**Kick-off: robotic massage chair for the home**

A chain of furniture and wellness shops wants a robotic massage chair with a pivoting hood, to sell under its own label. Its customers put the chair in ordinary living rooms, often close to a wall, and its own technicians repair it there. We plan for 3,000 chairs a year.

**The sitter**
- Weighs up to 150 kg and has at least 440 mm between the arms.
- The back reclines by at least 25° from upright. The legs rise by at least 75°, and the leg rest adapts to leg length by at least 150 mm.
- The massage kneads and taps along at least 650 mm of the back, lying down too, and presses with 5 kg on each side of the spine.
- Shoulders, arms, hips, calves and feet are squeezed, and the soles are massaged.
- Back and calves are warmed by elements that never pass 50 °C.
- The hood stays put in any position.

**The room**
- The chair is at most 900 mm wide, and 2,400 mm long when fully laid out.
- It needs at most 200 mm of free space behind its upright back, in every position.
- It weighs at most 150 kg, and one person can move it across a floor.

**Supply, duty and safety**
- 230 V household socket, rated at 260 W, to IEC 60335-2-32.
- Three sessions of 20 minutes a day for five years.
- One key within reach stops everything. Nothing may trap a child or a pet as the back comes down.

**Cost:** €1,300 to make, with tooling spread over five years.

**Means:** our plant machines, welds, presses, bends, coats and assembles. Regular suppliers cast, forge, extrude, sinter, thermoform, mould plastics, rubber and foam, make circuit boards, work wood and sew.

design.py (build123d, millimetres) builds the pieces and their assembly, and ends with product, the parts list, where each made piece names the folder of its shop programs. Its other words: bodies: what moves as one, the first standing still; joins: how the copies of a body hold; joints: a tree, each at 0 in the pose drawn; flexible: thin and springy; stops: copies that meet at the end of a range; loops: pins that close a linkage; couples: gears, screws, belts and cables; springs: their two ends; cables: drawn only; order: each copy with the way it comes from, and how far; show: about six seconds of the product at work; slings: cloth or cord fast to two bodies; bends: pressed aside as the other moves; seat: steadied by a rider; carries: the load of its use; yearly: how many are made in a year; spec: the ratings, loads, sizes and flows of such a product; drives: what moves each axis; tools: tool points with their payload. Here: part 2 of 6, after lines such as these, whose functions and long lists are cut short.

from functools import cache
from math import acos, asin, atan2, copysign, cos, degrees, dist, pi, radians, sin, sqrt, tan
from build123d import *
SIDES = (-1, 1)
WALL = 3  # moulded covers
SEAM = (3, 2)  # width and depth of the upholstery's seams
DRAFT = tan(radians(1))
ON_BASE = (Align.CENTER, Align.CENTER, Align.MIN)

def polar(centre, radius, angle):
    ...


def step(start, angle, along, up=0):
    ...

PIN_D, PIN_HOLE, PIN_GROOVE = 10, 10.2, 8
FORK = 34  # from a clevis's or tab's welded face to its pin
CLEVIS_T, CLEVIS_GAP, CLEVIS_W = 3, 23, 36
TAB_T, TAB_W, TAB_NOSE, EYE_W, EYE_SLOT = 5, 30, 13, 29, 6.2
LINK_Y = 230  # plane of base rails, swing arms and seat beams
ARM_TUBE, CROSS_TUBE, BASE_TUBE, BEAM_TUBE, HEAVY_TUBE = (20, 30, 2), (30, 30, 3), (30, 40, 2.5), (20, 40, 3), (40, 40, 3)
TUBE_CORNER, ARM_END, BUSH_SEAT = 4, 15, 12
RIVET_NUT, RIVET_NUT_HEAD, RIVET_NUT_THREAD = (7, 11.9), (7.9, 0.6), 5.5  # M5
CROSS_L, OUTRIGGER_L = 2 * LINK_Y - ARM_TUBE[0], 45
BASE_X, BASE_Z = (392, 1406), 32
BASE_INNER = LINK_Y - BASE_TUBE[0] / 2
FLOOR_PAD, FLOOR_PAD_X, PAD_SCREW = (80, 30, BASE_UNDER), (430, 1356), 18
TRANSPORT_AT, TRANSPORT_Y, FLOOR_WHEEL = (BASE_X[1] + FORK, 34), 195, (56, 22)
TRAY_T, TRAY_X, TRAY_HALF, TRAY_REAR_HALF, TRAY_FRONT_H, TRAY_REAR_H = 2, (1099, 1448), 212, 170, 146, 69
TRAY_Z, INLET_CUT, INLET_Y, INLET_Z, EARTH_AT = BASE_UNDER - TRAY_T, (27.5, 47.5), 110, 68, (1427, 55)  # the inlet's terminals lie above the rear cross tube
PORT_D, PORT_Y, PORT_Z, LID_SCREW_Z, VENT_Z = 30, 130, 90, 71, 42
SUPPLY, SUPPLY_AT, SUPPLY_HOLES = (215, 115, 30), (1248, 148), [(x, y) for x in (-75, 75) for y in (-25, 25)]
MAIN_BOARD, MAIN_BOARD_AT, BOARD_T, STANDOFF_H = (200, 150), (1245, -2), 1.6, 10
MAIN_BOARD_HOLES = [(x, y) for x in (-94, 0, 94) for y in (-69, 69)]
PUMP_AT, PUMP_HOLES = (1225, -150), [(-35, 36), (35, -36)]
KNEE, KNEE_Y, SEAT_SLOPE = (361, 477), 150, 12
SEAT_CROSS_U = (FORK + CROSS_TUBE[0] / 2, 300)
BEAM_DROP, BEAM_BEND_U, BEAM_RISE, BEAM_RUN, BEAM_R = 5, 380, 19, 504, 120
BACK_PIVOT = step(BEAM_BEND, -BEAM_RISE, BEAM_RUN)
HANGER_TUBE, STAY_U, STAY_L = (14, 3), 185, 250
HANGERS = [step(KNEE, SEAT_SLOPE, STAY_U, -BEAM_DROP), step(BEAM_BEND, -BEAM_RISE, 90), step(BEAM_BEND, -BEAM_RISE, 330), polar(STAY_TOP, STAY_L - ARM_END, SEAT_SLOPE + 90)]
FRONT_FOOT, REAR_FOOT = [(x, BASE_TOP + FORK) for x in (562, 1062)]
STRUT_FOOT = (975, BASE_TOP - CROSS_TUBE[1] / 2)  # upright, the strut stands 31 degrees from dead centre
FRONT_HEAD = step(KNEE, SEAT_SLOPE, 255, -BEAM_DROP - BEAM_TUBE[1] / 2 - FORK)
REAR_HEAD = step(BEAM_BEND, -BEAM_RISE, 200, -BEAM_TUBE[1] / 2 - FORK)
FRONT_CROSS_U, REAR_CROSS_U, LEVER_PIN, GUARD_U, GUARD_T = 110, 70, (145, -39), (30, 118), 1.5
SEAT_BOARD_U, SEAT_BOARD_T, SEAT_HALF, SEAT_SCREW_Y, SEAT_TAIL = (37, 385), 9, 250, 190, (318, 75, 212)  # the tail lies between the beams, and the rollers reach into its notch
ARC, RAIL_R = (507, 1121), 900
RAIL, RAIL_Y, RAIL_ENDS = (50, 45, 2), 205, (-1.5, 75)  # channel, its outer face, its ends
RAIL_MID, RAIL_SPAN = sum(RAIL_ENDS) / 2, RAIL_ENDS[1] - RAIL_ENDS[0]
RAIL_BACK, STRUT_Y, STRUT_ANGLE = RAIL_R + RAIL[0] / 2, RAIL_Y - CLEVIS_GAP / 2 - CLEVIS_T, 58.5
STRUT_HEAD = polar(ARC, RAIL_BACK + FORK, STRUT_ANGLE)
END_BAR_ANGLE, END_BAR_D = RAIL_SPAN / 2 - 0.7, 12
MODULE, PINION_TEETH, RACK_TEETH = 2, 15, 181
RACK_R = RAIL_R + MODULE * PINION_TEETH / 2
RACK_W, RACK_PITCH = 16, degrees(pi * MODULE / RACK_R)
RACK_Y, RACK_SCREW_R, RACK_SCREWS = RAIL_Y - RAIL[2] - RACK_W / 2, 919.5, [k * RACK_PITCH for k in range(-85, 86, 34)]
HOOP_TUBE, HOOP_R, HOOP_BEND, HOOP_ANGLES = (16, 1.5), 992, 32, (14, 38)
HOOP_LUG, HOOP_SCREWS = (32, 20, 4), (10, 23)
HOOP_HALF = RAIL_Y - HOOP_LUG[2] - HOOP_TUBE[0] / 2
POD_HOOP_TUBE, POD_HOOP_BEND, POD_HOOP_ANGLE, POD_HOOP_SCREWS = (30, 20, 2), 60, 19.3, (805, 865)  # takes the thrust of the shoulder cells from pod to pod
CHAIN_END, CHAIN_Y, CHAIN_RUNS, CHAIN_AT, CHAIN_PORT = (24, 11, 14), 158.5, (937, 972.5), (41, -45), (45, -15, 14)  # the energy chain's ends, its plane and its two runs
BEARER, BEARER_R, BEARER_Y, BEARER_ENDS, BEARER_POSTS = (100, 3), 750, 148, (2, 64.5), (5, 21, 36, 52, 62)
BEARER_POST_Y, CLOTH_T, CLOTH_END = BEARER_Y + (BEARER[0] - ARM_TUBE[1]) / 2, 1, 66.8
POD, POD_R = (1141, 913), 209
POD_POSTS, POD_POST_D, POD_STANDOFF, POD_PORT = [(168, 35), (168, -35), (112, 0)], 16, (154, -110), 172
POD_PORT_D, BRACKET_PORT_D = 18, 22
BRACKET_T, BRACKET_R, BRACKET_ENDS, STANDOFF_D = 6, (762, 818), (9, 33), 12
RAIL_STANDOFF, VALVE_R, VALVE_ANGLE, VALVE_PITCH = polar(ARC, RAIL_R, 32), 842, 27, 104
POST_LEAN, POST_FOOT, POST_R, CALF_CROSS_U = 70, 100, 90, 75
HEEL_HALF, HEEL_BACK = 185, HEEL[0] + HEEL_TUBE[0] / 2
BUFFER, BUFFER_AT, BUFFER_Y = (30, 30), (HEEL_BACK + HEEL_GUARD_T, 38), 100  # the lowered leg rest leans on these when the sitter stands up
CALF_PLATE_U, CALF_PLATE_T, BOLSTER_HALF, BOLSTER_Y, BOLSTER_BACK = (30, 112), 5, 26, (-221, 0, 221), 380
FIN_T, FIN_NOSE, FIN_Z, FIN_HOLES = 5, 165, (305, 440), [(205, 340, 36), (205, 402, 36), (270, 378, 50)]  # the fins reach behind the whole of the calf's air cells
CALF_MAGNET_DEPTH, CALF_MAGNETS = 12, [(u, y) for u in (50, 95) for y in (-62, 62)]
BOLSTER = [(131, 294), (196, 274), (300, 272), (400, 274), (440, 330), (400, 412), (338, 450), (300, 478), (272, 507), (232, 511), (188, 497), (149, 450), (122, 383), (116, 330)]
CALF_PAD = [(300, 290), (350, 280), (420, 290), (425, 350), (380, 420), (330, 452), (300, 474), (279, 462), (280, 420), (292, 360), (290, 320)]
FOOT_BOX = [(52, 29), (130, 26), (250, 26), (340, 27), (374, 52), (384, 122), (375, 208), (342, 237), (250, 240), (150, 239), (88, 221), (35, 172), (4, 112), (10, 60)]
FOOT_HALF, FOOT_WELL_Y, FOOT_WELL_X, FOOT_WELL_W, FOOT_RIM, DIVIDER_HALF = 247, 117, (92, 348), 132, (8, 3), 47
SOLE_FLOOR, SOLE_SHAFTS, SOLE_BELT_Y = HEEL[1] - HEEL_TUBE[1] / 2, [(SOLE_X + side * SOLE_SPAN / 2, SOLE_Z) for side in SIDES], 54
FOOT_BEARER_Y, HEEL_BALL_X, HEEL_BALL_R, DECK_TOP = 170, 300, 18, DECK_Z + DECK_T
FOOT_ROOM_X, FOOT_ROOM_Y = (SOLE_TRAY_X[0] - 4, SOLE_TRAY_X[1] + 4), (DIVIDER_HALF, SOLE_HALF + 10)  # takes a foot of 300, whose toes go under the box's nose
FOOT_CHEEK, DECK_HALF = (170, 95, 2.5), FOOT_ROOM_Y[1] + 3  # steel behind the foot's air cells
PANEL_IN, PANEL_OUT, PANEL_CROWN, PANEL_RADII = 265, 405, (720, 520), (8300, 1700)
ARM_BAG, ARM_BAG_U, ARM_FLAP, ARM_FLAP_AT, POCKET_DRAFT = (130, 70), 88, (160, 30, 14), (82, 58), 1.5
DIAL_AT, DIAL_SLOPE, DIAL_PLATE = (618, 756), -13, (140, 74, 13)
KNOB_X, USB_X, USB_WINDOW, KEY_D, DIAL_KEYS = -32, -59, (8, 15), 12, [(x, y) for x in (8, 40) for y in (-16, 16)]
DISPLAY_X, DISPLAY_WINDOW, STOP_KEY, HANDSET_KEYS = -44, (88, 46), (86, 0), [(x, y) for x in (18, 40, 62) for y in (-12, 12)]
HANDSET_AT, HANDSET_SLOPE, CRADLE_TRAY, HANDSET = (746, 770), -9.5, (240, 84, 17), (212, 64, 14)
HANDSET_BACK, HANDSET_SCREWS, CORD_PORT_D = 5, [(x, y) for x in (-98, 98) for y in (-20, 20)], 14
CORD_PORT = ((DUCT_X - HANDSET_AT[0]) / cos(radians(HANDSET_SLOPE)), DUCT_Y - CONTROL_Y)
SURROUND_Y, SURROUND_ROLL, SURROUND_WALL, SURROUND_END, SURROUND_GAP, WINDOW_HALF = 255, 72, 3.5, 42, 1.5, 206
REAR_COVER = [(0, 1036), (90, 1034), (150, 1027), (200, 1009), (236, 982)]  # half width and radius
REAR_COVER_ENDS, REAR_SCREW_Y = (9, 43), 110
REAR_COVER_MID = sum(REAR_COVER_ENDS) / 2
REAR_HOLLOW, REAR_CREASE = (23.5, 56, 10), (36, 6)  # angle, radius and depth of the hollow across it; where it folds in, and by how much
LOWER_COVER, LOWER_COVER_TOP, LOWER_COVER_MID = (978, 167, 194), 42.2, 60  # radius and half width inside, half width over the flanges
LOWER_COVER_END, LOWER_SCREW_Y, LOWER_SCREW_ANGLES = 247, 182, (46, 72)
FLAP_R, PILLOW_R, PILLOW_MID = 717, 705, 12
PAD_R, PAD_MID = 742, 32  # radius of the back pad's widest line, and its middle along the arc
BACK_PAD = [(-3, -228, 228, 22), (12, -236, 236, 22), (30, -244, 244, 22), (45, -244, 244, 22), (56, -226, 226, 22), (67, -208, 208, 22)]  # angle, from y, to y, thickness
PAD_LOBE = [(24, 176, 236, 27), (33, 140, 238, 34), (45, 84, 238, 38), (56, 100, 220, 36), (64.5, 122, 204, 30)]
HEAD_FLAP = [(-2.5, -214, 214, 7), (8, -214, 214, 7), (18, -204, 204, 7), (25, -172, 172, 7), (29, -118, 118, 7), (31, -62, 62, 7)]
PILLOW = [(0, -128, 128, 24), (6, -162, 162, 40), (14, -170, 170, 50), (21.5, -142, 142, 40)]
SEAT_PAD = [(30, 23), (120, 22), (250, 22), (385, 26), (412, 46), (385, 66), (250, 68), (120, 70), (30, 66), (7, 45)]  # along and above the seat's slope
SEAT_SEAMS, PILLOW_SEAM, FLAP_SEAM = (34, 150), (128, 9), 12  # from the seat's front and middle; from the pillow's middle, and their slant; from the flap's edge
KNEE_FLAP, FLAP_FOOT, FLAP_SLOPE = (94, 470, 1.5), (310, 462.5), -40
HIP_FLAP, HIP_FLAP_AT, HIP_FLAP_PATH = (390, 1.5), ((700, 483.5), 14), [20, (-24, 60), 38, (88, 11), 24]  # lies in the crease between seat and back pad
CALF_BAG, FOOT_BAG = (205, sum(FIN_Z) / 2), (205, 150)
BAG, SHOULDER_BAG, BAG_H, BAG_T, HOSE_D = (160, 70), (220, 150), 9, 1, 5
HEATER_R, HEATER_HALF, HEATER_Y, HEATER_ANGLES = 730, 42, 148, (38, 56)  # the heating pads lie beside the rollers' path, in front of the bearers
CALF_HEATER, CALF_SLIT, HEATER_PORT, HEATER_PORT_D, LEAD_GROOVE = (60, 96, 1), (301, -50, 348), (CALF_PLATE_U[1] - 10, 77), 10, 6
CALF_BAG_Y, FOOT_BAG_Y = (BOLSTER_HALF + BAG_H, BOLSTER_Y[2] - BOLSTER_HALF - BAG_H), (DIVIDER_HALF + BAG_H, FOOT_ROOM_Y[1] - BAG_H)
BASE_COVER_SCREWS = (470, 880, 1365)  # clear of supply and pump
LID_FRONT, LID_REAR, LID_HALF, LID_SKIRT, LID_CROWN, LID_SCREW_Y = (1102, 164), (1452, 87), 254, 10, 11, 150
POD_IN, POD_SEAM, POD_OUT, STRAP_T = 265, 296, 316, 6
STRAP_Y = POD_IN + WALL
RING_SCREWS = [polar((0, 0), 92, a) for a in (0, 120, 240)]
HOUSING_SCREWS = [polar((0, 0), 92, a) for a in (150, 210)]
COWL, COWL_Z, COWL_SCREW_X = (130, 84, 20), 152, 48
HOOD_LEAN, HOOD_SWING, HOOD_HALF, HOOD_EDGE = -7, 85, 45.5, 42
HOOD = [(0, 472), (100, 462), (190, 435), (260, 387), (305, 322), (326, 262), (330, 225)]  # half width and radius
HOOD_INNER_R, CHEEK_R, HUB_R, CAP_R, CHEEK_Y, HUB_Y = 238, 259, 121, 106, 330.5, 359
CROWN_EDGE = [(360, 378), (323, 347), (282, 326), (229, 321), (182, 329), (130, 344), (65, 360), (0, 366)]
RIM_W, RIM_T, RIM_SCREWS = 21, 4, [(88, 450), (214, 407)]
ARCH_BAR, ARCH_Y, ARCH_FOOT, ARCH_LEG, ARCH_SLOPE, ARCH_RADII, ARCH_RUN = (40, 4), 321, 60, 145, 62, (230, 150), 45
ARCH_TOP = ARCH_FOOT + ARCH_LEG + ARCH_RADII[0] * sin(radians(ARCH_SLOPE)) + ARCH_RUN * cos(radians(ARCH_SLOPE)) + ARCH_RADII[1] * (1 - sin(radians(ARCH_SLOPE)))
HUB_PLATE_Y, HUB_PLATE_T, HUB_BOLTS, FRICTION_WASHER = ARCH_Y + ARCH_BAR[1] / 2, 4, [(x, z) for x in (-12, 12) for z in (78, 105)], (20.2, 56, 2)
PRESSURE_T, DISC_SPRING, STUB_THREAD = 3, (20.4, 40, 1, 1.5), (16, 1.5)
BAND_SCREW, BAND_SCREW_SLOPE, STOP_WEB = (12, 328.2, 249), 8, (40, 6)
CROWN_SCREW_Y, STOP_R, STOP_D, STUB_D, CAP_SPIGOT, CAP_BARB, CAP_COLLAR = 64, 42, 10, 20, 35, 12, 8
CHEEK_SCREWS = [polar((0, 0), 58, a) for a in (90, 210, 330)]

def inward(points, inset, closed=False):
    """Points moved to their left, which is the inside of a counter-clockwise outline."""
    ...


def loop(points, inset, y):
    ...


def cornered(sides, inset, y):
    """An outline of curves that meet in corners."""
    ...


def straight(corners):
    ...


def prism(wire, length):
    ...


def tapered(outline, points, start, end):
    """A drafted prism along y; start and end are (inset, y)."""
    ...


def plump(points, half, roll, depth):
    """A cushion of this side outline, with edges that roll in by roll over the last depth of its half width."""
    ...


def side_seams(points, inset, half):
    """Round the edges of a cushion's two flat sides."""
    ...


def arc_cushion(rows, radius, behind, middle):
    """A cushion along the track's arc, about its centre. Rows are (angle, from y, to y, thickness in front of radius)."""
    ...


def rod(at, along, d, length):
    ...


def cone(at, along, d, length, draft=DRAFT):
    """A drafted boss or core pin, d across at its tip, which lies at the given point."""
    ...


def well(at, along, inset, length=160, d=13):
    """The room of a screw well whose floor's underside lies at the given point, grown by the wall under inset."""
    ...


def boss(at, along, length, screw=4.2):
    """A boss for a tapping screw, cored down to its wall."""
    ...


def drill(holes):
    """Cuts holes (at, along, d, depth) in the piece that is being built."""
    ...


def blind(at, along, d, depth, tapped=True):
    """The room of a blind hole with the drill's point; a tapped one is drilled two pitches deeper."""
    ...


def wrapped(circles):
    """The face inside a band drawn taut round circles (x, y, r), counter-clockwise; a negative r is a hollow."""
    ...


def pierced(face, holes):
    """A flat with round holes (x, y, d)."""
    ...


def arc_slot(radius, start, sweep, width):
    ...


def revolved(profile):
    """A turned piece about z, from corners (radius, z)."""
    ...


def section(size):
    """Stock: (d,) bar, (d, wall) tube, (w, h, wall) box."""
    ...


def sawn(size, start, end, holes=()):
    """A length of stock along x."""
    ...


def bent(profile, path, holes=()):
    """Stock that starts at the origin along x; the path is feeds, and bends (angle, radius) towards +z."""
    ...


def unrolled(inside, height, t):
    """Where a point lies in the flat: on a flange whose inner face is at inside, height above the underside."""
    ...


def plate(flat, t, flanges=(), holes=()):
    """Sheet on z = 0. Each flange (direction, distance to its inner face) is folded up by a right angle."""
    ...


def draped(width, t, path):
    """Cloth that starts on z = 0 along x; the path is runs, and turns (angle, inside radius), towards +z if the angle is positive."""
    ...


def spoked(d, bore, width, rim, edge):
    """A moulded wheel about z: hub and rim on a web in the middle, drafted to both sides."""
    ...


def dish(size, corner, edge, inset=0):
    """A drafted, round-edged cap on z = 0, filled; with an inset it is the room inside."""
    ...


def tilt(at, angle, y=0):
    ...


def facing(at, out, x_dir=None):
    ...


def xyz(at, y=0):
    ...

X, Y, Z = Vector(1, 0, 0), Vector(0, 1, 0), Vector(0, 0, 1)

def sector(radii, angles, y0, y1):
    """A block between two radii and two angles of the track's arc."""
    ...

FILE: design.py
def about_y(profile, inset, angle):
    """A body of revolution about y under a symmetric profile (half width, radius), centred on +x."""
    whole = [(-y, r) for y, r in profile[:0:-1]] + profile
    points = [(r, y, 0) for y, r in inward(whole, -inset)]
    marks = [0]
    for a, b in zip(whole, whole[1:]):
        marks.append(marks[-1] + dist(a, b))
    foot = profile[-1][1] - 30
    back = Wire.make_polygon([points[0], (foot, points[0][1] - 0.5, 0), (foot, points[-1][1] + 0.5, 0), points[-1]], close=False)
    return Solid.revolve(Face(Wire([Edge.make_spline(points, parameters=marks), *back.edges()])), angle, Axis.Y).rotate(Axis.Y, -angle / 2)


REAR_SCREWS = [Vector(xyz(polar((0, 0), HOOP_R, a - REAR_COVER_MID), y * REAR_SCREW_Y)) + X * (HOOP_TUBE[0] / 2) for a in HOOP_ANGLES for y in SIDES]


def rear_cover_body(inset, round_wells=None):
    with BuildPart() as body:
        add(about_y(REAR_COVER + [(262, 950)], inset, 50))
        add([well(at, X, round_wells or inset, 60) for at in REAR_SCREWS], mode=Mode.SUBTRACT)
        (angle, radius, depth), (crease, fold) = REAR_HOLLOW, REAR_CREASE
        add(rod(xyz(polar((0, 0), REAR_COVER[0][1] + radius - depth, angle - REAR_COVER_MID), -300), Y, 2 * (radius + inset), 600), mode=Mode.SUBTRACT)
        split(bisect_by=Plane(xyz(polar((0, 0), REAR_COVER[0][1], crease - REAR_COVER_MID)), z_dir=xyz(polar((0, 0), 1, crease + fold - REAR_COVER_MID))).offset(-inset), keep=Keep.BOTTOM)
    return body.part


@cache
def make_rear_cover():
    with BuildPart() as cover:
        add(rear_cover_body(0))
        add(rear_cover_body(WALL), mode=Mode.SUBTRACT)
        add(sector((960, 1100), REAR_COVER_ENDS, -REAR_COVER[-1][0], REAR_COVER[-1][0]).moved(tilt(ARC, REAR_COVER_MID).inverse()), mode=Mode.INTERSECT)
        drill([(at, X, 5.5, WALL + 1) for at in REAR_SCREWS])
    return cover.part


def trough(inset):
    """All that lies deeper than this under the lower cover's outer face."""
    floor, flange, half = LOWER_COVER[0] + WALL - inset, RAIL_BACK + WALL - inset, LOWER_COVER[1] + WALL - inset
    corners = [(800, 300), (flange, 300), (flange, half), (floor, half - 1.5 * DRAFT * (floor - flange))]
    with BuildPart() as body:
        with BuildSketch(Plane.XY.rotated((0, -25, 0))):
            Polygon(*[(r, -y) for r, y in corners], *corners[::-1], align=None)
            fillet(vertices().group_by(Axis.X)[-1], 6 + WALL - inset)
        revolve(axis=Axis.Y, revolution_arc=50)
        split(bisect_by=Plane((RAIL_R, 0, inset - LOWER_COVER_END), z_dir=(-1.5 * DRAFT, 0, 1)), keep=Keep.TOP)
    return body.part


LOWER_FRAME = tilt(ARC, LOWER_COVER_MID)
LOWER_SCREWS = [tilt(polar((0, 0), RAIL_BACK + WALL, a - LOWER_COVER_MID), a - LOWER_COVER_MID + 90, side * LOWER_SCREW_Y) for a in LOWER_SCREW_ANGLES for side in SIDES]
BULKHEAD_ANGLE = degrees(WALL / LOWER_COVER[0])


def lower_sector(radii, angles, half):
    return LOWER_FRAME.inverse() * sector(radii, angles, -half, half)


@cache
def make_lower_cover():
    """Shuts in the racks and the carriage below the rear cover; its bulkhead shuts the step between the two."""
    with BuildPart() as bulkhead:
        add(lower_sector((RAIL_BACK, 1100), (LOWER_COVER_TOP, LOWER_COVER_TOP + BULKHEAD_ANGLE), REAR_COVER[-1][0] - 1))
        add(Rot(0, REAR_COVER_MID - LOWER_COVER_MID, 0) * rear_cover_body(WALL + 1).fuse(rod((0, -300, 0), Y, 2 * 965, 600)), mode=Mode.INTERSECT)
    with BuildPart() as cover:
        add(trough(0))
        add(lower_sector((RAIL_BACK, 1100), (LOWER_COVER_TOP, 80), LOWER_COVER[2]), mode=Mode.INTERSECT)
        add(bulkhead)
        add(trough(WALL), mode=Mode.SUBTRACT)
        with BuildSketch(Plane.YZ.offset(RAIL_R)):
            with Locations([(side * (LOWER_COVER[1] + WALL + 21), polar((0, 0), RAIL_BACK, STRUT_ANGLE - LOWER_COVER_MID)[1]) for side in SIDES]):
                RectangleRounded(40, CLEVIS_W + 8, 3)
        extrude(amount=40, mode=Mode.SUBTRACT)  # for the struts' clevises
        drill([(screw.position + X * 2, -X, 6, WALL + 4) for screw in LOWER_SCREWS])
    return cover.part


def heater_pockets():
    """Open to the rear, where cloth and bearers shut them."""
    top, low = (polar((0, 0), HEATER_R, a + end - PAD_MID)[1] for a, end in zip(HEATER_ANGLES, (-0.3, 0.3)))
    with BuildPart() as pockets:
        with BuildSketch(Plane.YZ.offset(640)):
            with Locations([(side * HEATER_Y, (top + low) / 2) for side in SIDES]):
                RectangleRounded(2 * HEATER_HALF + 4, top - low, 3)
        extrude(amount=130, taper=-1)
        add(rod((0, -300, 0), Y, 2 * HEATER_R, 600), mode=Mode.SUBTRACT)
    return pockets.solids()


@cache
def make_back_pad():
    with BuildPart() as pad:
        add(arc_cushion(BACK_PAD, PAD_R, 18, PAD_MID))
        add(rod((0, -300, 0), Y, 2 * (BEARER_R - CLOTH_T), 600), mode=Mode.INTERSECT)
        for side in SIDES:
            add(arc_cushion([(a, *sorted((side * y0, side * y1)), t - 5) for a, y0, y1, t in PAD_LOBE], PAD_R - 5, 8, PAD_MID))
        add(heater_pockets(), mode=Mode.SUBTRACT)
    return pad.part


CLOTH_W, CLOTH_PATH = 2 * BEARER_Y + BEARER[0], [(CLOTH_END - BEARER_ENDS[0], BEARER_R - CLOTH_T)]


@cache
def make_back_cloth():
    """Woven polyester from bearer to bearer: it carries the sitter's back, and the rollers run on it."""
    return draped(CLOTH_W, CLOTH_T, CLOTH_PATH)


@cache
def make_head_flap():
    with BuildPart() as flap:
        add(arc_cushion(HEAD_FLAP, FLAP_R, 4, PILLOW_MID))
        edge = [(y, polar((0, 0), FLAP_R, a - PILLOW_MID)[1]) for a, _, y, _ in HEAD_FLAP]
        edge = edge[:-1] + [(0, edge[-1][1])] + [(-y, z) for y, z in edge[-2::-1]]
        outer, inner = (inward(edge[::-1], FLAP_SEAM + k * SEAM[0]) for k in (0, 1))
        band = cornered([outer, [outer[-1], inner[-1]], inner[::-1], [inner[0], outer[0]]], 0, 0)
        add(Rot(0, 0, -90) * prism(band, FLAP_R) & rod((0, -300, 0), Y, 2 * (FLAP_R - 1.5), 600), mode=Mode.SUBTRACT)  # the piping's seam
    return flap.part


@cache
def make_pillow():
    with BuildPart() as pillow:
        add(arc_cushion(PILLOW, PILLOW_R, 6, PILLOW_MID))
        with BuildPart(mode=Mode.SUBTRACT):
            with Locations([Pos(PILLOW_R - 70, side * PILLOW_SEAM[0], 0) * Rot(side * PILLOW_SEAM[1], 0, 0) for side in SIDES]):
                Box(120, SEAM[0], 220)
            add(arc_cushion([(a, y0 + SEAM[1], y1 - SEAM[1], t - SEAM[1]) for a, y0, y1, t in PILLOW], PILLOW_R, 6, PILLOW_MID), mode=Mode.SUBTRACT)
    return pillow.part


@cache
def make_seat_pad():
    with BuildPart() as pad:
        add(plump(SEAT_PAD, SEAT_HALF + 6, 14, 30))
        with BuildPart(mode=Mode.SUBTRACT):
            with Locations([(200, side * SEAT_SEAMS[1], 50) for side in SIDES]):
                Box(500, SEAM[0], 60, align=ON_BASE)
            with Locations((SEAT_SEAMS[0], 0, 50)):
                Box(SEAM[0], 2 * SEAT_HALF - 50, 60, align=ON_BASE)
            add(prism(loop(SEAT_PAD, SEAM[1], -300), 600), mode=Mode.SUBTRACT)
        split(bisect_by=Plane.XY.offset(CROSS_TUBE[1] / 2 + SEAT_BOARD_T), keep=Keep.TOP)
    return pad.part


@cache
def make_knee_flap():
    """Closes the gap between seat and calf pads."""
    with BuildSketch() as flat:
        with Locations((KNEE_FLAP[0] / 2, 0)):
            RectangleRounded(*KNEE_FLAP[:2], 6)
    return plate(flat.sketch, KNEE_FLAP[2])


@cache
def make_hip_flap():
    """Joins the seat pad to the back pad, and unfolds over the gap that opens as the chair reclines."""
    return draped(*HIP_FLAP, HIP_FLAP_PATH)


# ======================================================================== Leg rest upholstery

CALF_PLATE = tilt(step(KNEE, POST_LEAN, 0, -ARM_TUBE[1] / 2), POST_LEAN) * Rot(180, 0, 0)  # x down the shin, z forward
CALF_FACE = Plane(CALF_PLATE).offset(CALF_PLATE_T)


def fin_slot():
    """The slot that takes a steel fin, from its nose back through the bolster's flat face."""
    with BuildPart() as slot:
        with BuildSketch(Plane.YZ.offset(FIN_NOSE - 1)):
            with Locations((0, sum(FIN_Z) / 2)):
                Rectangle(FIN_T, FIN_Z[1] - FIN_Z[0] + 1)
        extrude(amount=BOLSTER_BACK - FIN_NOSE + 40, taper=-0.6)
    return slot.part


@cache
def make_calf_bolster():
    with BuildPart() as bolster:
        add(plump(BOLSTER, BOLSTER_HALF, 17, BOLSTER_HALF))
        split(bisect_by=CALF_FACE, keep=Keep.TOP)
        split(bisect_by=Plane.YZ.offset(BOLSTER_BACK), keep=Keep.BOTTOM)
        add([fin_slot(), *side_seams(BOLSTER, 19, BOLSTER_HALF)], mode=Mode.SUBTRACT)
    return bolster.part


@cache
def make_calf_pad():
    with BuildPart() as pad:
        add(plump(CALF_PAD, (BOLSTER_Y[2] - 2 * BOLSTER_HALF) / 2 - 0.5, 3.5, 20))
        split(bisect_by=CALF_FACE, keep=Keep.TOP)
        split(bisect_by=Plane.YZ.offset(BOLSTER_BACK), keep=Keep.BOTTOM)
        add([CALF_FACE.location * cone((u, y, CALF_MAGNET_DEPTH), -Z, 12.1, CALF_MAGNET_DEPTH + 1) for u, y in CALF_MAGNETS], mode=Mode.SUBTRACT)
        with BuildSketch(Plane(CALF_SLIT, x_dir=X, z_dir=Y)):
            Rectangle(CALF_HEATER[2] + 0.4, CALF_HEATER[0] + 2)
        extrude(amount=140, taper=-0.6, mode=Mode.SUBTRACT)  # the heating pad slides in from the side
        with BuildSketch(Plane(CALF_FACE.from_local_coords((HEATER_PORT[0], LEAD_GROOVE / 2 - HEATER_PORT[1], 38)), x_dir=CALF_FACE.z_dir, z_dir=Y)):
            Rectangle(96, LEAD_GROOVE)
        extrude(amount=20, taper=-1, mode=Mode.SUBTRACT)  # for its lead
        with BuildSketch(Plane(CALF_FACE.from_local_coords((HEATER_PORT[0], HEATER_PORT_D / 2 + 2 - HEATER_PORT[1], 0)), x_dir=CALF_FACE.z_dir, z_dir=Y)):
            Rectangle(5, HEATER_PORT_D + 4)
        extrude(amount=20, taper=-1, mode=Mode.SUBTRACT)  # and for the lead's grommet
    return pad.part


def foot_rooms():
    """Open below: the rooms for the feet, the room for the sole unit and its motor, and the step that sits on the deck."""
    (front, rear), inner = FOOT_ROOM_X, DIVIDER_HALF - FOOT_CHEEK[2] - 0.5
    with BuildPart() as rooms:
        for side in SIDES:
            with BuildSketch(Plane.XZ.offset(-side * inner)):
                Polygon((front, 0), (rear, 0), (rear, 215), (150, 213), (108, 196), (60, 160), (front, 140), align=None)
            extrude(amount=DECK_HALF + 0.5 - inner, dir=Y * side)
        with Locations(((front + rear) / 2, 0, 0)):
            Box(rear - front, 2 * DIVIDER_HALF, DECK_TOP, align=ON_BASE)
        with Locations([(rear, side * FOOT_BEARER_Y, 0) for side in SIDES]):
            Box(140, ARM_TUBE[0] + 4, SOLE_FLOOR + ARM_TUBE[1] + 1, align=ON_BASE)
        with Locations((SOLE_SHAFTS[0][0] - 6, 0, 0)):
            Box(94, 66, 196, align=ON_BASE)
        with Locations((rear, 0, 0)):
            Box(140, 2 * HEEL_HALF + 4, SOLE_FLOOR, align=ON_BASE)
        with Locations([(rear + 25, side * y, 0) for y in FOOT_BAG_Y for side in SIDES]):
            Box(60, 10, FOOT_BAG[1] + 6, align=ON_BASE)  # slits for the hoses
    return rooms.part


def foot_wells(grow=0):
    with BuildPart() as wells:
        with BuildSketch(Plane.XY.offset(170)):
            with Locations([(sum(FOOT_WELL_X) / 2, side * FOOT_WELL_Y) for side in SIDES]):
                RectangleRounded(FOOT_WELL_X[1] - FOOT_WELL_X[0] - 8 + 2 * grow, FOOT_WELL_W + 2 * grow, 56 + grow)
        extrude(amount=120)
    return wells.solids()


@cache
def make_foot_box():
    with BuildPart() as box:
        add(plump(FOOT_BOX, FOOT_HALF, 24, 42))
        add([rim & prism(loop(FOOT_BOX, -FOOT_RIM[1], -FOOT_HALF), 2 * FOOT_HALF) for rim in foot_wells(FOOT_RIM[0])])  # piping round the wells
        add([foot_rooms(), *side_seams(FOOT_BOX, 25, FOOT_HALF)], mode=Mode.SUBTRACT)
        add(foot_wells(), mode=Mode.SUBTRACT)
    return box.part


def bag_body(size, inset):
    """An air cell, drawn part filled, with its nozzle along x."""
    with BuildPart() as body:
        with BuildSketch():
            RectangleRounded(size[0] - 2 * inset, size[1] - 2 * inset, 0.36 * size[1] - inset)
        extrude(amount=BAG_H - inset, both=True)
        fillet(body.edges().group_by(Axis.Z)[0] + body.edges().group_by(Axis.Z)[-1], BAG_H - 1 - inset)
        add(rod((0, 0, 0), X, HOSE_D + 2 * (BAG_T - inset), size[0] / 2 + 10 + inset))
    return body.part


def air_cell(size):
    with BuildPart() as cell:
        add(bag_body(size, 0))
        add(bag_body(size, BAG_T), mode=Mode.SUBTRACT)
    return cell.part


@cache
def make_air_cell():
    return air_cell(BAG)


@cache
def make_arm_air_cell():
    return air_cell(ARM_BAG)


@cache
def make_shoulder_air_cell():
    return air_cell(SHOULDER_BAG)


# ======================================================================== Pods, drawn about z, which points outward

def pod_housing_body(inset):
    with BuildPart() as body:
        add(cone((0, 0, POD_IN + inset), Z, 2 * (POD_R - 2 - inset), POD_SEAM - POD_IN - inset + bool(inset), 3.5 * DRAFT))
        fillet(body.edges().group_by(Axis.Z)[0], 12 - inset)
    return body.part

@cache
def make_pod_housing():
    with BuildPart() as housing:
        add(pod_housing_body(0))
        add(pod_housing_body(WALL), mode=Mode.SUBTRACT)
        for points, d in ((POD_POSTS + [(POD_PORT, 0)], POD_POST_D + 1), (HOUSING_SCREWS, 4.5), ([(0, s * COWL_Z) for s in SIDES], 16), ([(x * COWL_SCREW_X, s * COWL_Z) for x in SIDES for s in SIDES], 4.8)):
            drill([((*at, POD_IN), Z, d, WALL + 1) for at in points])
        add([Pos(*at, POD_IN) * Solid.make_cone(4.5, 2, 2.5) for at in HOUSING_SCREWS], mode=Mode.SUBTRACT)
    return housing.part


def pod_ring_body(inset):
    with BuildPart() as body:
        with BuildSketch(Plane.XZ):
            with BuildLine():
                Polyline((110, POD_OUT - inset), (0, POD_OUT - inset), (0, POD_SEAM - bool(inset)), (POD_R - inset, POD_SEAM - bool(inset)), (POD_R - 0.5 - inset, POD_OUT - 12 - inset))
                TangentArc((110, POD_OUT - inset), (POD_R - 0.5 - inset, POD_OUT - 12 - inset), tangent=(1, -0.02))
            make_face()
            fillet(vertices().sort_by(Axis.X)[-2], 4.5 - inset)
        revolve(axis=Axis.Z)
    return body.part


def ring_wells(inset):
    return [well((*at, STRAP_Y + STRAP_T), Z, inset, POD_OUT - STRAP_Y - STRAP_T - (WALL - 1 if inset == WALL else -5)) for at in RING_SCREWS]


@cache
def make_pod_ring():
    with BuildPart() as ring:
        add(pod_ring_body(0))
        add(pod_ring_body(WALL), mode=Mode.SUBTRACT)
        add(ring_wells(WALL))
        add(ring_wells(0), mode=Mode.SUBTRACT)
        drill([((0, 0, POD_OUT), -Z, 2 * STOP_R + 24, WALL + 1)] + [((*at, STRAP_Y + STRAP_T), Z, 3.6, WALL + 1) for at in RING_SCREWS])
    return ring.part


def cowl_body(inset):
    return dish(COWL, 30, 8, inset)


@cache
def make_speaker_cowl():
    with BuildPart() as cowl:
        add(cowl_body(0))
        add(cowl_body(WALL), mode=Mode.SUBTRACT)
        add([boss((x * COWL_SCREW_X, 0, 0), Z, COWL[2] - WALL) for x in SIDES])
        with BuildSketch(Plane.XY.offset(COWL[2])):
            with GridLocations(7, 1, 5, 1):
                SlotOverall(26, 3, rotation=90)
        extrude(amount=-WALL, mode=Mode.SUBTRACT)  # sound slots
    return cowl.part


# ======================================================================== Hood

@cache
def hood_body(inset):
    return about_y(HOOD, inset, 150).rotate(Axis.Y, -90)


RIMS = [Rot(0, 0, turn) * Rot(0, HOOD_HALF, 0) * facing((HOOD_EDGE, 0, 0), X, -Y) * Rot(0, 0, 180) for turn in (0, 180)]  # x across, y outward along the edge, z off the hood
RIM_POINTS = [(side * y, r) for y, r in RIM_SCREWS for side in SIDES]
RIM_HOLES = [((rim * Pos(*at)).position, -Plane(rim).z_dir, 2, 11) for rim in RIMS for at in RIM_POINTS]
CROWN_SEAT = ARCH_TOP + ARCH_BAR[1] / 2
BAND_SEATS = [Rot(0, 0, turn) * Pos(side * BAND_SCREW[0], *BAND_SCREW[1:]) * Rot(BAND_SCREW_SLOPE - 90, 0, 0) for turn in (0, 180) for side in SIDES]  # under the cheeks


def hood_wells(inset):
    return [well((0, side * CROWN_SCREW_Y, CROWN_SEAT), Z, inset, 40) for side in SIDES]


def band_body(inset):
    with BuildPart() as body:
        add(hood_body(inset))
        add(hood_wells(inset), mode=Mode.SUBTRACT)
    return body.part


def rim_lugs():
    with BuildPart() as lugs:
        for at, along, _, _ in RIM_HOLES:
            with BuildSketch(Plane.XY.offset(at.Z - 5)):
                with Locations((at.X + along.X * 7, at.Y)):
                    Rectangle(24, 5)
            extrude(amount=70, taper=-0.6)
        add(hood_body(WALL / 2), mode=Mode.INTERSECT)
    return lugs.part


def arch_ribs():
    """They bear on the arch, beside the screws that draw the band against it."""
    slope = degrees(asin((BAND_SCREW[2] - ARCH_FOOT - ARCH_LEG) / ARCH_RADII[0]))
    with BuildPart() as ribs:
        with BuildSketch(Plane.XY.offset(HOOD_INNER_R + 2)):
            with GridLocations(BAND_SCREW[0], 2 * ARCH_Y, 4, 2):
                Rectangle(1.6, 60)
        extrude(amount=90, taper=-0.5)
        add(hood_body(WALL / 2), mode=Mode.INTERSECT)
        for turn in (0, 180):
            seat = Rot(0, 0, turn) * Pos(0, ARCH_Y - ARCH_RADII[0], ARCH_FOOT + ARCH_LEG) * Rot(slope, 0, 0) * Pos(0, ARCH_RADII[0] + ARCH_BAR[1] / 2, 0)
            add(seat * Solid.make_box(60, 60, 240, Plane((-30, -60, -120))), mode=Mode.SUBTRACT)
    return ribs.part


def band_moulding():
    """The blue-grey shell; it runs on under the crown as the hood's liner."""
    with BuildPart() as band:
        add(band_body(0))
        add(band_body(WALL), mode=Mode.SUBTRACT)
        add(rod((0, -400, 0), Y, 2 * HOOD_INNER_R, 800), mode=Mode.SUBTRACT)
        add([rim_lugs(), arch_ribs()])
        for rim in RIMS:
            split(bisect_by=Plane(rim), keep=Keep.BOTTOM)
        drill([((0, side * CROWN_SCREW_Y, CROWN_SEAT), Z, 4.8, WALL + 1) for side in SIDES])
    return band.part


@cache
def make_hood_band():
    with BuildPart() as band:
        add(band_moulding())
        add([blind(at, along, d, depth, False) for at, along, d, depth in RIM_HOLES], mode=Mode.SUBTRACT)
        add([seat * rod(Z, -Z, 4.5, WALL + 2) for seat in BAND_SEATS], mode=Mode.SUBTRACT)
    return band.part


@cache
def make_hood_crown():
    edge = [(-x, z) for x, z in CROWN_EDGE] + CROWN_EDGE[-2::-1]
    with BuildPart() as crown:
        add(hood_body(-WALL))
        add(prism(cornered([edge, *straight([edge[-1], (edge[-1][0], 600), (edge[0][0], 600), edge[0]])[:3]], 0, -400), 800), mode=Mode.INTERSECT)
        add(hood_body(-0.3), mode=Mode.SUBTRACT)
        add([boss((0, side * CROWN_SCREW_Y, CROWN_SEAT + WALL), Z, HOOD[0][1] - 4 - CROWN_SEAT - WALL) for side in SIDES])
    return crown.part


def rim_outline(inset, z):
    whole = [(-y, sqrt(r ** 2 - HOOD_EDGE ** 2)) for y, r in HOOD[:0:-1]] + [(y, sqrt(r ** 2 - HOOD_EDGE ** 2)) for y, r in HOOD]
    outer, inner = inward(whole, -inset), inward(whole, inset - RIM_W)
    inner[0], inner[1], inner[-2], inner[-1] = [(s * (ARCH_Y - y + inset), r) for s, y, r in ((-1, 0, whole[0][1]), (-1, 11, whole[1][1] - 3), (1, 11, whole[1][1] - 3), (1, 0, whole[0][1]))]
    curves = [Edge.make_spline([(*p, z) for p in points]) for points in (outer, inner)]
    return Wire(curves + [Edge.make_line((*outer[k], z), (*inner[k], z)) for k in (0, -1)])


@cache
def make_hood_rim():
    with BuildPart() as rim:
        add(Solid.make_loft([rim_outline(0, 0), rim_outline(2.5, RIM_T)], ruled=True))
        split(bisect_by=Plane((0, HOOD_INNER_R - 2, 0), z_dir=(0, 1, -0.05)), keep=Keep.TOP)
        drill([((*at, RIM_T), -Z, 3, RIM_T + 1) for at in RIM_POINTS])
    return rim.part


def cheek_body(inset):
    """In the hood's frame, for the sitter's right."""
    neck = lambda side: [(side * x, z) for x, z in (polar((0, 0), HUB_R, 12), (127, 14), (147, 66), (178, 110), polar((0, 0), CHEEK_R, -35))]
    around = lambda radius, angles: [polar((0, 0), radius, a) for a in angles]
    lower = neck(-1)[::-1] + around(HUB_R, range(142, 20, -26)) + neck(1)
    upper = [lower[-1]] + around(CHEEK_R, (-53, -71, -90, -109, -127)) + [lower[0]]
    with BuildPart() as body:
        with BuildSketch(Plane.XY):
            with BuildLine():
                top = HUB_Y - inset
                Polyline((CAP_R + 2, top), (0, top), (0, 320), (280, 320), (280, 332 - inset))
                Spline((CAP_R + 2, top), (CAP_R + 13, top - 4), (CAP_R + 26, top - 9.5), (160, top - 13), (220, top - 19), (280, 332 - inset), tangents=((1, -0.1), (1, -0.15)))
            make_face()
        revolve(axis=Axis.Y)
        add(tapered(cornered, [lower, upper], (inset, CHEEK_Y - bool(inset)), (inset + 1, HUB_Y + 5)), mode=Mode.INTERSECT)
    return body.part


def cheek_wells(inset):
    seat = HUB_PLATE_Y + HUB_PLATE_T
    return [well(xyz(at, seat), Y, inset, HUB_Y - seat - (WALL - 1 if inset == WALL else -5)) for at in CHEEK_SCREWS]


@cache
def make_hood_cheek():
    with BuildPart() as cheek:
        add(cheek_body(0))
        add(cheek_body(WALL), mode=Mode.SUBTRACT)
        add(cheek_wells(WALL))
        add(cheek_wells(0), mode=Mode.SUBTRACT)
        add(cone((0, HUB_Y - CAP_COLLAR, 0), Y, 2 * CAP_SPIGOT + 4, CAP_COLLAR - WALL + 1))  # the cap's tongues hook behind this collar
        add(cone((0, HUB_Y - WALL / 2, 0), -Y, 2 * CAP_SPIGOT + 0.2, CAP_COLLAR, 0.6 * DRAFT), mode=Mode.SUBTRACT)
        drill([((0, HUB_Y, 0), -Y, 2 * CAP_SPIGOT + 0.2, WALL / 2)] + [(xyz(at, HUB_PLATE_Y + HUB_PLATE_T), Y, 4.8, WALL + 1) for at in CHEEK_SCREWS])
    return cheek.part


@cache
def make_hub_cap():
    r, under = CAP_SPIGOT, -CAP_COLLAR - 0.1
    with BuildPart() as tongues:  # they let go when the cap is prised
        add(revolved([(r - 1.6, 1), (r - 1.6, 0), (r - 1.2, under - 3), (r - 0.4, under - 3), (r + 0.8, under - 0.8), (r + 0.8, under - 0.4), (r, under), (r, 1)]))
        Box(3 * r, CAP_BARB, 40, mode=Mode.INTERSECT)
    with BuildPart() as cap:
        add(revolved([(0, 0), (r - 1.6, 0), (r - 1.5, -WALL), (r - 0.3, -WALL), (r, 0), (CAP_R, 0.8), (CAP_R - 0.1, WALL - 0.6), (CAP_R - 1.5, WALL), (0, WALL)]))
        Box(3 * r, CAP_BARB + 4, WALL, align=(Align.CENTER, Align.CENTER, Align.MAX), mode=Mode.SUBTRACT)
        add(tongues)
        with BuildSketch(Plane.XY.offset(WALL)):
            add(arc_slot(94, -40, 260, 5))
        extrude(amount=-0.7, mode=Mode.SUBTRACT)  # the C-shaped light groove
    return cap.part


# ======================================================================== Controls on the arms

def shell_of(size, corner, edge):
    with BuildPart() as shell:
        add(dish(size, corner, edge))
        add(dish(size, corner, edge, 2), mode=Mode.SUBTRACT)
    return shell.part


@cache
def make_dial_plate():
    top = DIAL_PLATE[2]
    with BuildPart() as dial:
        add(shell_of(DIAL_PLATE, 30, 4))
        drill([((KNOB_X, 0, top), -Z, 7.2, 3)] + [((*at, top), -Z, KEY_D, 3) for at in DIAL_KEYS])
        with Locations((USB_X, 0, top)):
            Box(*USB_WINDOW, 6, mode=Mode.SUBTRACT)
    return dial.part


@cache
def make_dial_knob():
    with BuildPart() as knob:
        add(revolved([(3.08, 2.5), (4.5, 2.5), (4.66, 3), (4.7, 7), (4.9, 7), (5.1, 18), (14.6, 18), (15.8, 0), (18, 0), (16.8, 17), (14, 20), (0, 20), (0, 17.5), (2.94, 17.5)]))
        with BuildSketch(Plane.XY.offset(2.5)):
            with Locations((2.55, 0)):
                Rectangle(2, 5.2)
        extrude(amount=15.5, taper=-0.6)  # bears on the shaft's flat, and seats on its step
        with BuildSketch(Plane.XY.offset(2)):
            Rectangle(1.4, 12)
        extrude(amount=14, taper=0.6, mode=Mode.SUBTRACT)  # a steel ring squeezes the slit hub on to the shaft
    return knob.part


@cache
def make_handset_cradle():
    with BuildPart() as cradle:
        add(shell_of(CRADLE_TRAY, 14, 4))
        drill([((*CORD_PORT, CRADLE_TRAY[2]), -Z, CORD_PORT_D + 6, 3)])  # for the lead
    return cradle.part


@cache
def make_handset_case():
    with BuildPart() as case:
        add(shell_of(HANDSET, 10, 5))
        add([boss((*at, 0), Z, HANDSET[2] - 2.5, 2.9) for at in HANDSET_SCREWS])
        drill([((*at, HANDSET[2]), -Z, KEY_D, 3) for at in HANDSET_KEYS + [STOP_KEY]])
        with Locations((DISPLAY_X, 0, HANDSET[2])):
            Box(*DISPLAY_WINDOW, 6, mode=Mode.SUBTRACT)
    return case.part


@cache
def make_handset_back():
    with BuildPart() as back:
        add(shell_of((*HANDSET[:2], HANDSET_BACK), 10, 3))
        add([cone((*at, 0), Z, 9.6, HANDSET_BACK - 1.5) for at in HANDSET_SCREWS])
        add([cone((*at, 2), Z, 6.2, HANDSET_BACK) for at in HANDSET_SCREWS], mode=Mode.SUBTRACT)
        drill([((*at, 0), Z, 3.2, 3) for at in HANDSET_SCREWS] + [((*CORD_PORT, HANDSET_BACK), -Z, CORD_PORT_D, 3)])
    return back.part


# ======================================================================== Pivots

CLEVIS_FOLDS = [(Y * side, CLEVIS_GAP / 2) for side in SIDES]


def clevis_flat():
    reach = unrolled(CLEVIS_GAP / 2, FORK, CLEVIS_T)
    return pierced(wrapped([(0, side * reach, CLEVIS_W / 2) for side in SIDES]), [(0, side * reach, PIN_HOLE) for side in SIDES])


@cache
def make_clevis():
    return plate(clevis_flat(), CLEVIS_T, CLEVIS_FOLDS)


@cache
def make_actuator_tab():
    return plate(pierced(wrapped([(0, 0, TAB_NOSE), (2 - FORK, TAB_W / 2 - 2, 2), (2 - FORK, 2 - TAB_W / 2, 2)]), [(0, 0, PIN_HOLE)]), TAB_T)


def link_arm(foot, head, tube=ARM_TUBE):
    length = dist(foot, head)
    return sawn(tube, -ARM_END, length + ARM_END, [((x, -tube[0] / 2, 0), Y, BUSH_SEAT, tube[0]) for x in (0, length)])


@cache
def make_front_swing_arm():
    return link_arm(FRONT_FOOT, FRONT_HEAD)


@cache
def make_rear_swing_arm():
    return link_arm(REAR_FOOT, REAR_HEAD, BEAM_TUBE)


@cache
def make_back_strut():
    return link_arm(STRUT_FOOT, STRUT_HEAD)


@cache
def make_front_swing_tube():
    return sawn(CROSS_TUBE, -CROSS_L / 2, CROSS_L / 2)


@cache
def make_rear_swing_tube():
    return sawn(HEAVY_TUBE, -CROSS_L / 2, CROSS_L / 2)


@cache
def make_outrigger():
    return sawn(CROSS_TUBE, 0, OUTRIGGER_L)


@cache
def make_recline_lever():
    with BuildSketch() as flat:
        add(pierced(wrapped([(REAR_CROSS_U, 0, 38), (*LEVER_PIN, TAB_NOSE)]), [(*LEVER_PIN, PIN_HOLE)]))
        with Locations((REAR_CROSS_U, 0)):
            RectangleRounded(HEAVY_TUBE[0] + 0.2, HEAVY_TUBE[1] + 0.2, TUBE_CORNER, mode=Mode.SUBTRACT)
    return plate(flat.sketch, TAB_T)


@cache
def make_swing_guard():
    """Half of the dark screen between the side panels and the lid."""
    with BuildSketch() as flat:
        RectangleRounded(GUARD_U[1] - GUARD_U[0], LINK_Y + 4, 4)
    return plate(flat.sketch, GUARD_T)


# ======================================================================== Base

@cache
def make_base_rail():
    w, h, wall = BASE_TUBE
    holes = [((x - BASE_X[0], -w / 2, 0), Y, 4.5, w) for x in BASE_COVER_SCREWS]
    holes += [((x + side * PAD_SCREW - BASE_X[0], 0, -h / 2), Z, RIVET_NUT[0], wall + 1) for x in FLOOR_PAD_X for side in SIDES]
    return sawn(BASE_TUBE, 0, BASE_X[1] - BASE_X[0], holes)


@cache
def make_base_cross_tube():
    return sawn(BASE_TUBE, -BASE_INNER, BASE_INNER)


@cache
def make_buffer_tube():
    w, _, wall = BASE_TUBE
    return sawn(BASE_TUBE, -BASE_INNER, BASE_INNER, [((side * BUFFER_Y, w / 2, BUFFER_AT[1] - BASE_Z), -Y, RIVET_NUT[0], wall + 1) for side in SIDES])


@cache
def make_anchor_tube():
    """Takes the recline actuator's thrust."""
    return sawn(HEAVY_TUBE, -BASE_INNER, BASE_INNER)


TRAY_FOLDS = [(-X, -TRAY_X[0]), (X, TRAY_X[1])]
TRAY_SCREWS = [(SUPPLY_AT[0] + x, SUPPLY_AT[1] + y) for x, y in SUPPLY_HOLES] + [(PUMP_AT[0] + x, PUMP_AT[1] + y) for x, y in PUMP_HOLES]
BOARD_POSTS = [(MAIN_BOARD_AT[0] + x, MAIN_BOARD_AT[1] + y) for x, y in MAIN_BOARD_HOLES]


def power_tray_flat():
    front = lambda z: -unrolled(-TRAY_X[0], z - TRAY_Z, TRAY_T)
    rear = lambda z: unrolled(TRAY_X[1], z - TRAY_Z, TRAY_T)
    half = [(front(TRAY_Z + TRAY_FRONT_H), TRAY_HALF), (BASE_X[1] - 4, TRAY_HALF), (BASE_X[1] - 4, TRAY_REAR_HALF), (rear(TRAY_Z + TRAY_REAR_H), TRAY_REAR_HALF)]
    half += [(rear(z), INLET_Y + INLET_CUT[1] / 2 + 8) for z in (TRAY_Z + TRAY_REAR_H, INLET_Z + INLET_CUT[0] / 2 + 7)]
    holes = [(*at, 4.5) for at in TRAY_SCREWS] + [(*at, 4.2) for at in BOARD_POSTS] + [(*EARTH_AT, 4)]
    holes += [(front(PORT_Z), side * PORT_Y, PORT_D) for side in SIDES] + [(rear(LID_SCREW_Z), side * LID_SCREW_Y, 4.8) for side in SIDES]
    with BuildSketch() as flat:
        Polygon(*[(x, -y) for x, y in half], *half[::-1], align=None)
        fillet(flat.vertices(), 4)
        with Locations((rear(INLET_Z), INLET_Y)):
            Rectangle(*INLET_CUT, mode=Mode.SUBTRACT)
        with Locations((rear(VENT_Z), -50), (front(PORT_Z + 20), 0)):
            with GridLocations(1, 14, 1, 12):
                SlotOverall(36, 5, mode=Mode.SUBTRACT)  # vents
    return pierced(flat.sketch, holes)


@cache
def make_power_tray():
    return plate(power_tray_flat(), TRAY_T, TRAY_FOLDS)


@cache
def make_floor_pad():
    with BuildPart() as pad:
        add(dish(FLOOR_PAD, 8, 2))
        drill([((side * PAD_SCREW, 0, 0), Z, *hole) for side in SIDES for hole in ((5.5, 6), (RIVET_NUT_HEAD[0] + 0.5, RIVET_NUT_HEAD[1]))])
        add([cone((side * PAD_SCREW, 0, 5), Z, 11, FLOOR_PAD[2]) for side in SIDES], mode=Mode.SUBTRACT)
    return pad.part


@cache
def make_floor_wheel():
    return spoked(FLOOR_WHEEL[0], PIN_HOLE, FLOOR_WHEEL[1], 3, 1.5)


def bare_board(size, holes):
    with BuildSketch() as outline:
        Rectangle(*size)
    return plate(pierced(outline.sketch, [(*at, 3.2) for at in holes]), BOARD_T)


@cache
def make_main_board():
    return bare_board(MAIN_BOARD, MAIN_BOARD_HOLES)


# ======================================================================== Seat frame

BEAM_TURN = SEAT_SLOPE + BEAM_RISE
BEAM_CUT = BEAM_R * tan(radians(BEAM_TURN / 2))
BEAM_PATH = [BEAM_BEND_U - FORK - BEAM_CUT, (BEAM_TURN, BEAM_R), BEAM_RUN - BEAM_CUT + ARM_END]
BEAM = tilt(KNEE, SEAT_SLOPE) * Pos(FORK, 0, -BEAM_DROP)


def within(frame, at, y=0):
    """A point of the side view in a piece's own frame."""
    return (frame.inverse() * Pos(*xyz(at, y))).position


@cache
def make_seat_beam():
    holes = [(within(BEAM, at, -BEAM_TUBE[0] / 2), Y, d, BEAM_TUBE[0]) for at, d in [(BACK_PIVOT, BUSH_SEAT)] + [(at, HANGER_TUBE[0]) for at in HANGERS[:3]]]
    return bent(section(BEAM_TUBE), BEAM_PATH, holes)


@cache
def make_seat_cross_tube():
    return sawn(CROSS_TUBE, -CROSS_L / 2, CROSS_L / 2, [((side * SEAT_SCREW_Y, 0, CROSS_TUBE[1] / 2), -Z, RIVET_NUT[0], CROSS_TUBE[2] + 1) for side in SIDES])


@cache
def make_panel_stay():
    """Holds the side panel's foot against a lean on the arm."""
    return sawn(ARM_TUBE, 0, STAY_L, [((STAY_L - ARM_END, -ARM_TUBE[0] / 2, 0), Y, HANGER_TUBE[0], ARM_TUBE[0])])


@cache
def make_panel_hanger():
    return sawn(HANGER_TUBE, 0, PANEL_IN - LINK_Y + BEAM_TUBE[0] / 2)


SEAT_SCREWS, SEAT_SINK = [(u, side * SEAT_SCREW_Y) for u in SEAT_CROSS_U for side in SIDES], 10


@cache
def make_seat_board():
    (front, rear), (root, notch, tail) = SEAT_BOARD_U, SEAT_TAIL
    half = [(front, SEAT_HALF), (root + 20, SEAT_HALF), (root + 20, tail), (rear, tail), (rear, notch), (root, notch)]
    with BuildSketch() as flat:
        Polygon(*[(u, -y) for u, y in half], *half[::-1], align=None)
        fillet(flat.vertices(), 12)
    with BuildPart() as board:
        add(plate(pierced(flat.sketch, [(*at, 5.5) for at in SEAT_SCREWS]), SEAT_BOARD_T))
        with Locations(SEAT_SCREWS):
            Cone(SEAT_SINK / 2, 1, SEAT_SINK / 2 - 1, align=ON_BASE, mode=Mode.SUBTRACT)  # over the rivet nuts' heads
    return board.part


# ======================================================================== Back frame, drawn about the centre of the track

def curved(profile, span):
    """A section (radius, y) bent round the track's centre, with its middle on x."""
    return Solid.revolve(Face(Wire.make_polygon(profile)), span, Axis.Y).rotate(Axis.Y, -span / 2)


@cache
def make_track_rail():
    (depth, width, t), front = RAIL, RAIL_R - RAIL[0] / 2
    with BuildPart() as rail:
        add(curved([(front, 0), (front, -width), (front + t, -width), (front + t, -t), (RAIL_BACK - t, -t), (RAIL_BACK - t, -width), (RAIL_BACK, -width), (RAIL_BACK, 0)], RAIL_SPAN))
        drill([(xyz(polar((0, 0), RACK_SCREW_R, a)), -Y, 3.5, t + 1) for a in RACK_SCREWS])
        drill([(xyz(polar((0, 0), RAIL_R, side * END_BAR_ANGLE)), -Y, 6.5, t + 1) for side in SIDES])
        drill([(xyz(polar((0, 0), RAIL_BACK, a), LOWER_SCREW_Y - RAIL_Y), xyz(polar((0, 0), -1, a)), 3.9, t + 1) for a in (side * (a - RAIL_MID) for a in LOWER_SCREW_ANGLES for side in SIDES)])
    return rail.part


def rack_outline(inset, y):
    root, tip, back, points = RACK_R + 1.4 * MODULE + inset, RACK_R - 0.85 * MODULE + inset, RAIL_BACK - RAIL[2] - inset, []
    half = lambda r: degrees((pi * MODULE / 4 - 0.2 - inset + (r - RACK_R) * tan(radians(20))) / RACK_R)
    for k in range(RACK_TEETH):
        points += [polar((0, 0), r, (k - RACK_TEETH // 2) * RACK_PITCH + side * half(r)) for r, side in ((root, -1), (tip, -1), (tip, 1), (root, 1))]
    end = RACK_TEETH // 2 * RACK_PITCH + half(root)
    ends = [xyz(polar((0, 0), back, a), y) for a in (end, 0, -end)]
    return Wire([*Wire.make_polygon([ends[2], *[xyz(p, y) for p in points], ends[0]], close=False).edges(), Edge.make_three_point_arc(*ends)])


@cache
def make_rack():
    """It seats in the corner of the rail's web and outer flange. It is cored under each tooth, and six of the holes take its screws."""
    with BuildPart() as rack:
        add(Solid.make_loft([rack_outline(0, -RACK_W / 2), rack_outline(0.6 * DRAFT * RACK_W, RACK_W / 2)], ruled=True))
        add([cone(xyz(polar((0, 0), RACK_SCREW_R, a), 12 - RACK_W / 2), -Y, 2.2, 13, 0.6 * DRAFT) for a in (k * RACK_PITCH for k in range(1 - RACK_TEETH // 2, RACK_TEETH // 2))], mode=Mode.SUBTRACT)
    return rack.part


HOOP_LEG = HOOP_R - RAIL_BACK
HOOP_PATH = [HOOP_LEG - HOOP_BEND, (90, HOOP_BEND), 2 * (HOOP_HALF - HOOP_BEND), (90, HOOP_BEND), HOOP_LEG - HOOP_BEND]
HOOP_OUT = Vector(*polar((0, 0), 1, HOOP_ANGLES[1] - REAR_COVER_MID))
HOOP_HOLES = [(Vector(HOOP_LEG, 0, HOOP_HALF + side * REAR_SCREW_Y) + HOOP_OUT * HOOP_TUBE[0] / 2, -HOOP_OUT, 3.7, 4) for side in SIDES]
HOOP_HOLES += [(Vector(x, 0, HOOP_HALF + side * (HOOP_HALF + HOOP_TUBE[0] / 2)), -Z * side, 3.7, 4) for x in HOOP_SCREWS for side in SIDES]
HOOP_HOLES += [((HOOP_LEG - HOOP_TUBE[0] / 2, 0, HOOP_HALF + CHAIN_Y), X, 2.7, 4)]


@cache
def make_guard_hoop():
    return bent(section(HOOP_TUBE), HOOP_PATH, HOOP_HOLES)


POD_HOOP_FOOT, POD_HOOP_HALF = POD_HOOP_SCREWS[0] - ARM_END, RAIL_Y + POD_HOOP_TUBE[1] / 2
POD_HOOP_SIDE = [HOOP_R - POD_HOOP_FOOT - POD_HOOP_BEND, (90, POD_HOOP_BEND)]
POD_HOOP_PATH = POD_HOOP_SIDE + [2 * (POD_HOOP_HALF - POD_HOOP_BEND)] + POD_HOOP_SIDE[::-1]
POD_HOOP_HOLES = [((r - POD_HOOP_FOOT, 0, POD_HOOP_HALF + side * (RAIL_Y + POD_HOOP_TUBE[1])), -Z * side, d, depth)
                  for d, depth in ((6.6, POD_HOOP_TUBE[1]), (12, 2 * POD_HOOP_TUBE[2])) for r in POD_HOOP_SCREWS for side in SIDES]


@cache
def make_pod_hoop():
    """The screws' heads pass through the outer wall, and clamp the inner one to the bracket."""
    return bent(section(POD_HOOP_TUBE), POD_HOOP_PATH, POD_HOOP_HOLES)


@cache
def make_hoop_lug():
    length, width, t = HOOP_LUG
    return plate(pierced(wrapped([(1, width / 2 - 1, 1), (1, 1 - width / 2, 1), (length - 8, 0, 8)]), [(x, 0, 5.5) for x in HOOP_SCREWS]), t)


@cache
def make_pad_bearer():
    w, t = BEARER
    with BuildPart() as bearer:
        add(curved([(BEARER_R, -w / 2), (BEARER_R + t, -w / 2), (BEARER_R + t, w / 2), (BEARER_R, w / 2)], BEARER_ENDS[1] - BEARER_ENDS[0]))
    return bearer.part


@cache
def make_bearer_post():
    return sawn(ARM_TUBE, 0, RAIL_R - RAIL[0] / 2 - BEARER_R - BEARER[1] - 0.1)


def tapped_post(d, length, thread, depth, both=False):
    with BuildPart() as post:
        add(rod((0, 0, 0), Z, d, length))
        add([blind((0, 0, length), -Z, thread, depth)] + [blind((0, 0, 0), Z, thread, depth)] * both, mode=Mode.SUBTRACT)
    return post.part


@cache
def make_end_bar():
    return tapped_post(END_BAR_D, 2 * (RAIL_Y - RAIL[2]), 6, 14, both=True)


@cache
def make_pod_post():
    return tapped_post(POD_POST_D, STRAP_Y - RAIL_Y, 8, 20)


@cache
def make_surround_standoff():
    return tapped_post(STANDOFF_D, SURROUND_Y - SURROUND_WALL - RAIL_Y, 5, 12)


VALVE_SCREWS = [step(polar((0, 0), VALVE_R, VALVE_ANGLE), VALVE_ANGLE, 0, side * VALVE_PITCH / 2) for side in SIDES]


@cache
def make_pod_bracket():
    front, (top, low) = RAIL_R - RAIL[0] / 2, BRACKET_ENDS
    with BuildSketch() as flat:
        with BuildLine():
            edge = ThreePointArc(*[polar((0, 0), front, a) for a in (low, (top + low) / 2, top)])
            Polyline(edge @ 1, polar((0, 0), BRACKET_R[0], top), polar((0, 0), BRACKET_R[1], low), edge @ 0)
        make_face()
        fillet(flat.vertices().sort_by_distance((0, 0))[:2], 12)
    holes = [(*at, 4) for at in VALVE_SCREWS] + [(*polar((0, 0), r, POD_HOOP_ANGLE), 6) for r in POD_HOOP_SCREWS]
    return plate(pierced(flat.sketch, holes + [(POD[0] + POD_PORT - ARC[0], POD[1] - ARC[1], BRACKET_PORT_D)]), BRACKET_T)


# ======================================================================== Hood pivots and arch

@cache
def make_pod_strap():
    outline = wrapped([(0, 0, 104), (*POD_POSTS[1], 14), (POD_PORT, 0, 15), (*POD_POSTS[0], 14)])
    holes = [(*at, 8.5) for at in POD_POSTS] + [(*at, 3) for at in RING_SCREWS] + [(*at, 4) for at in HOUSING_SCREWS] + [(POD_PORT, 0, 17), (0, 0, 12), (STOP_R, 0, STOP_D)]
    return plate(pierced(outline, holes + [(*polar((0, 0), 62, a), 44) for a in (70, 180, 290)]), STRAP_T)


STUB_SHOULDER = HUB_PLATE_Y - FRICTION_WASHER[2] - PRESSURE_T - STRAP_Y - STRAP_T

NUT_SEAT = STUB_SHOULDER + HUB_PLATE_T + 2 * (FRICTION_WASHER[2] + PRESSURE_T) + DISC_SPRING[3]
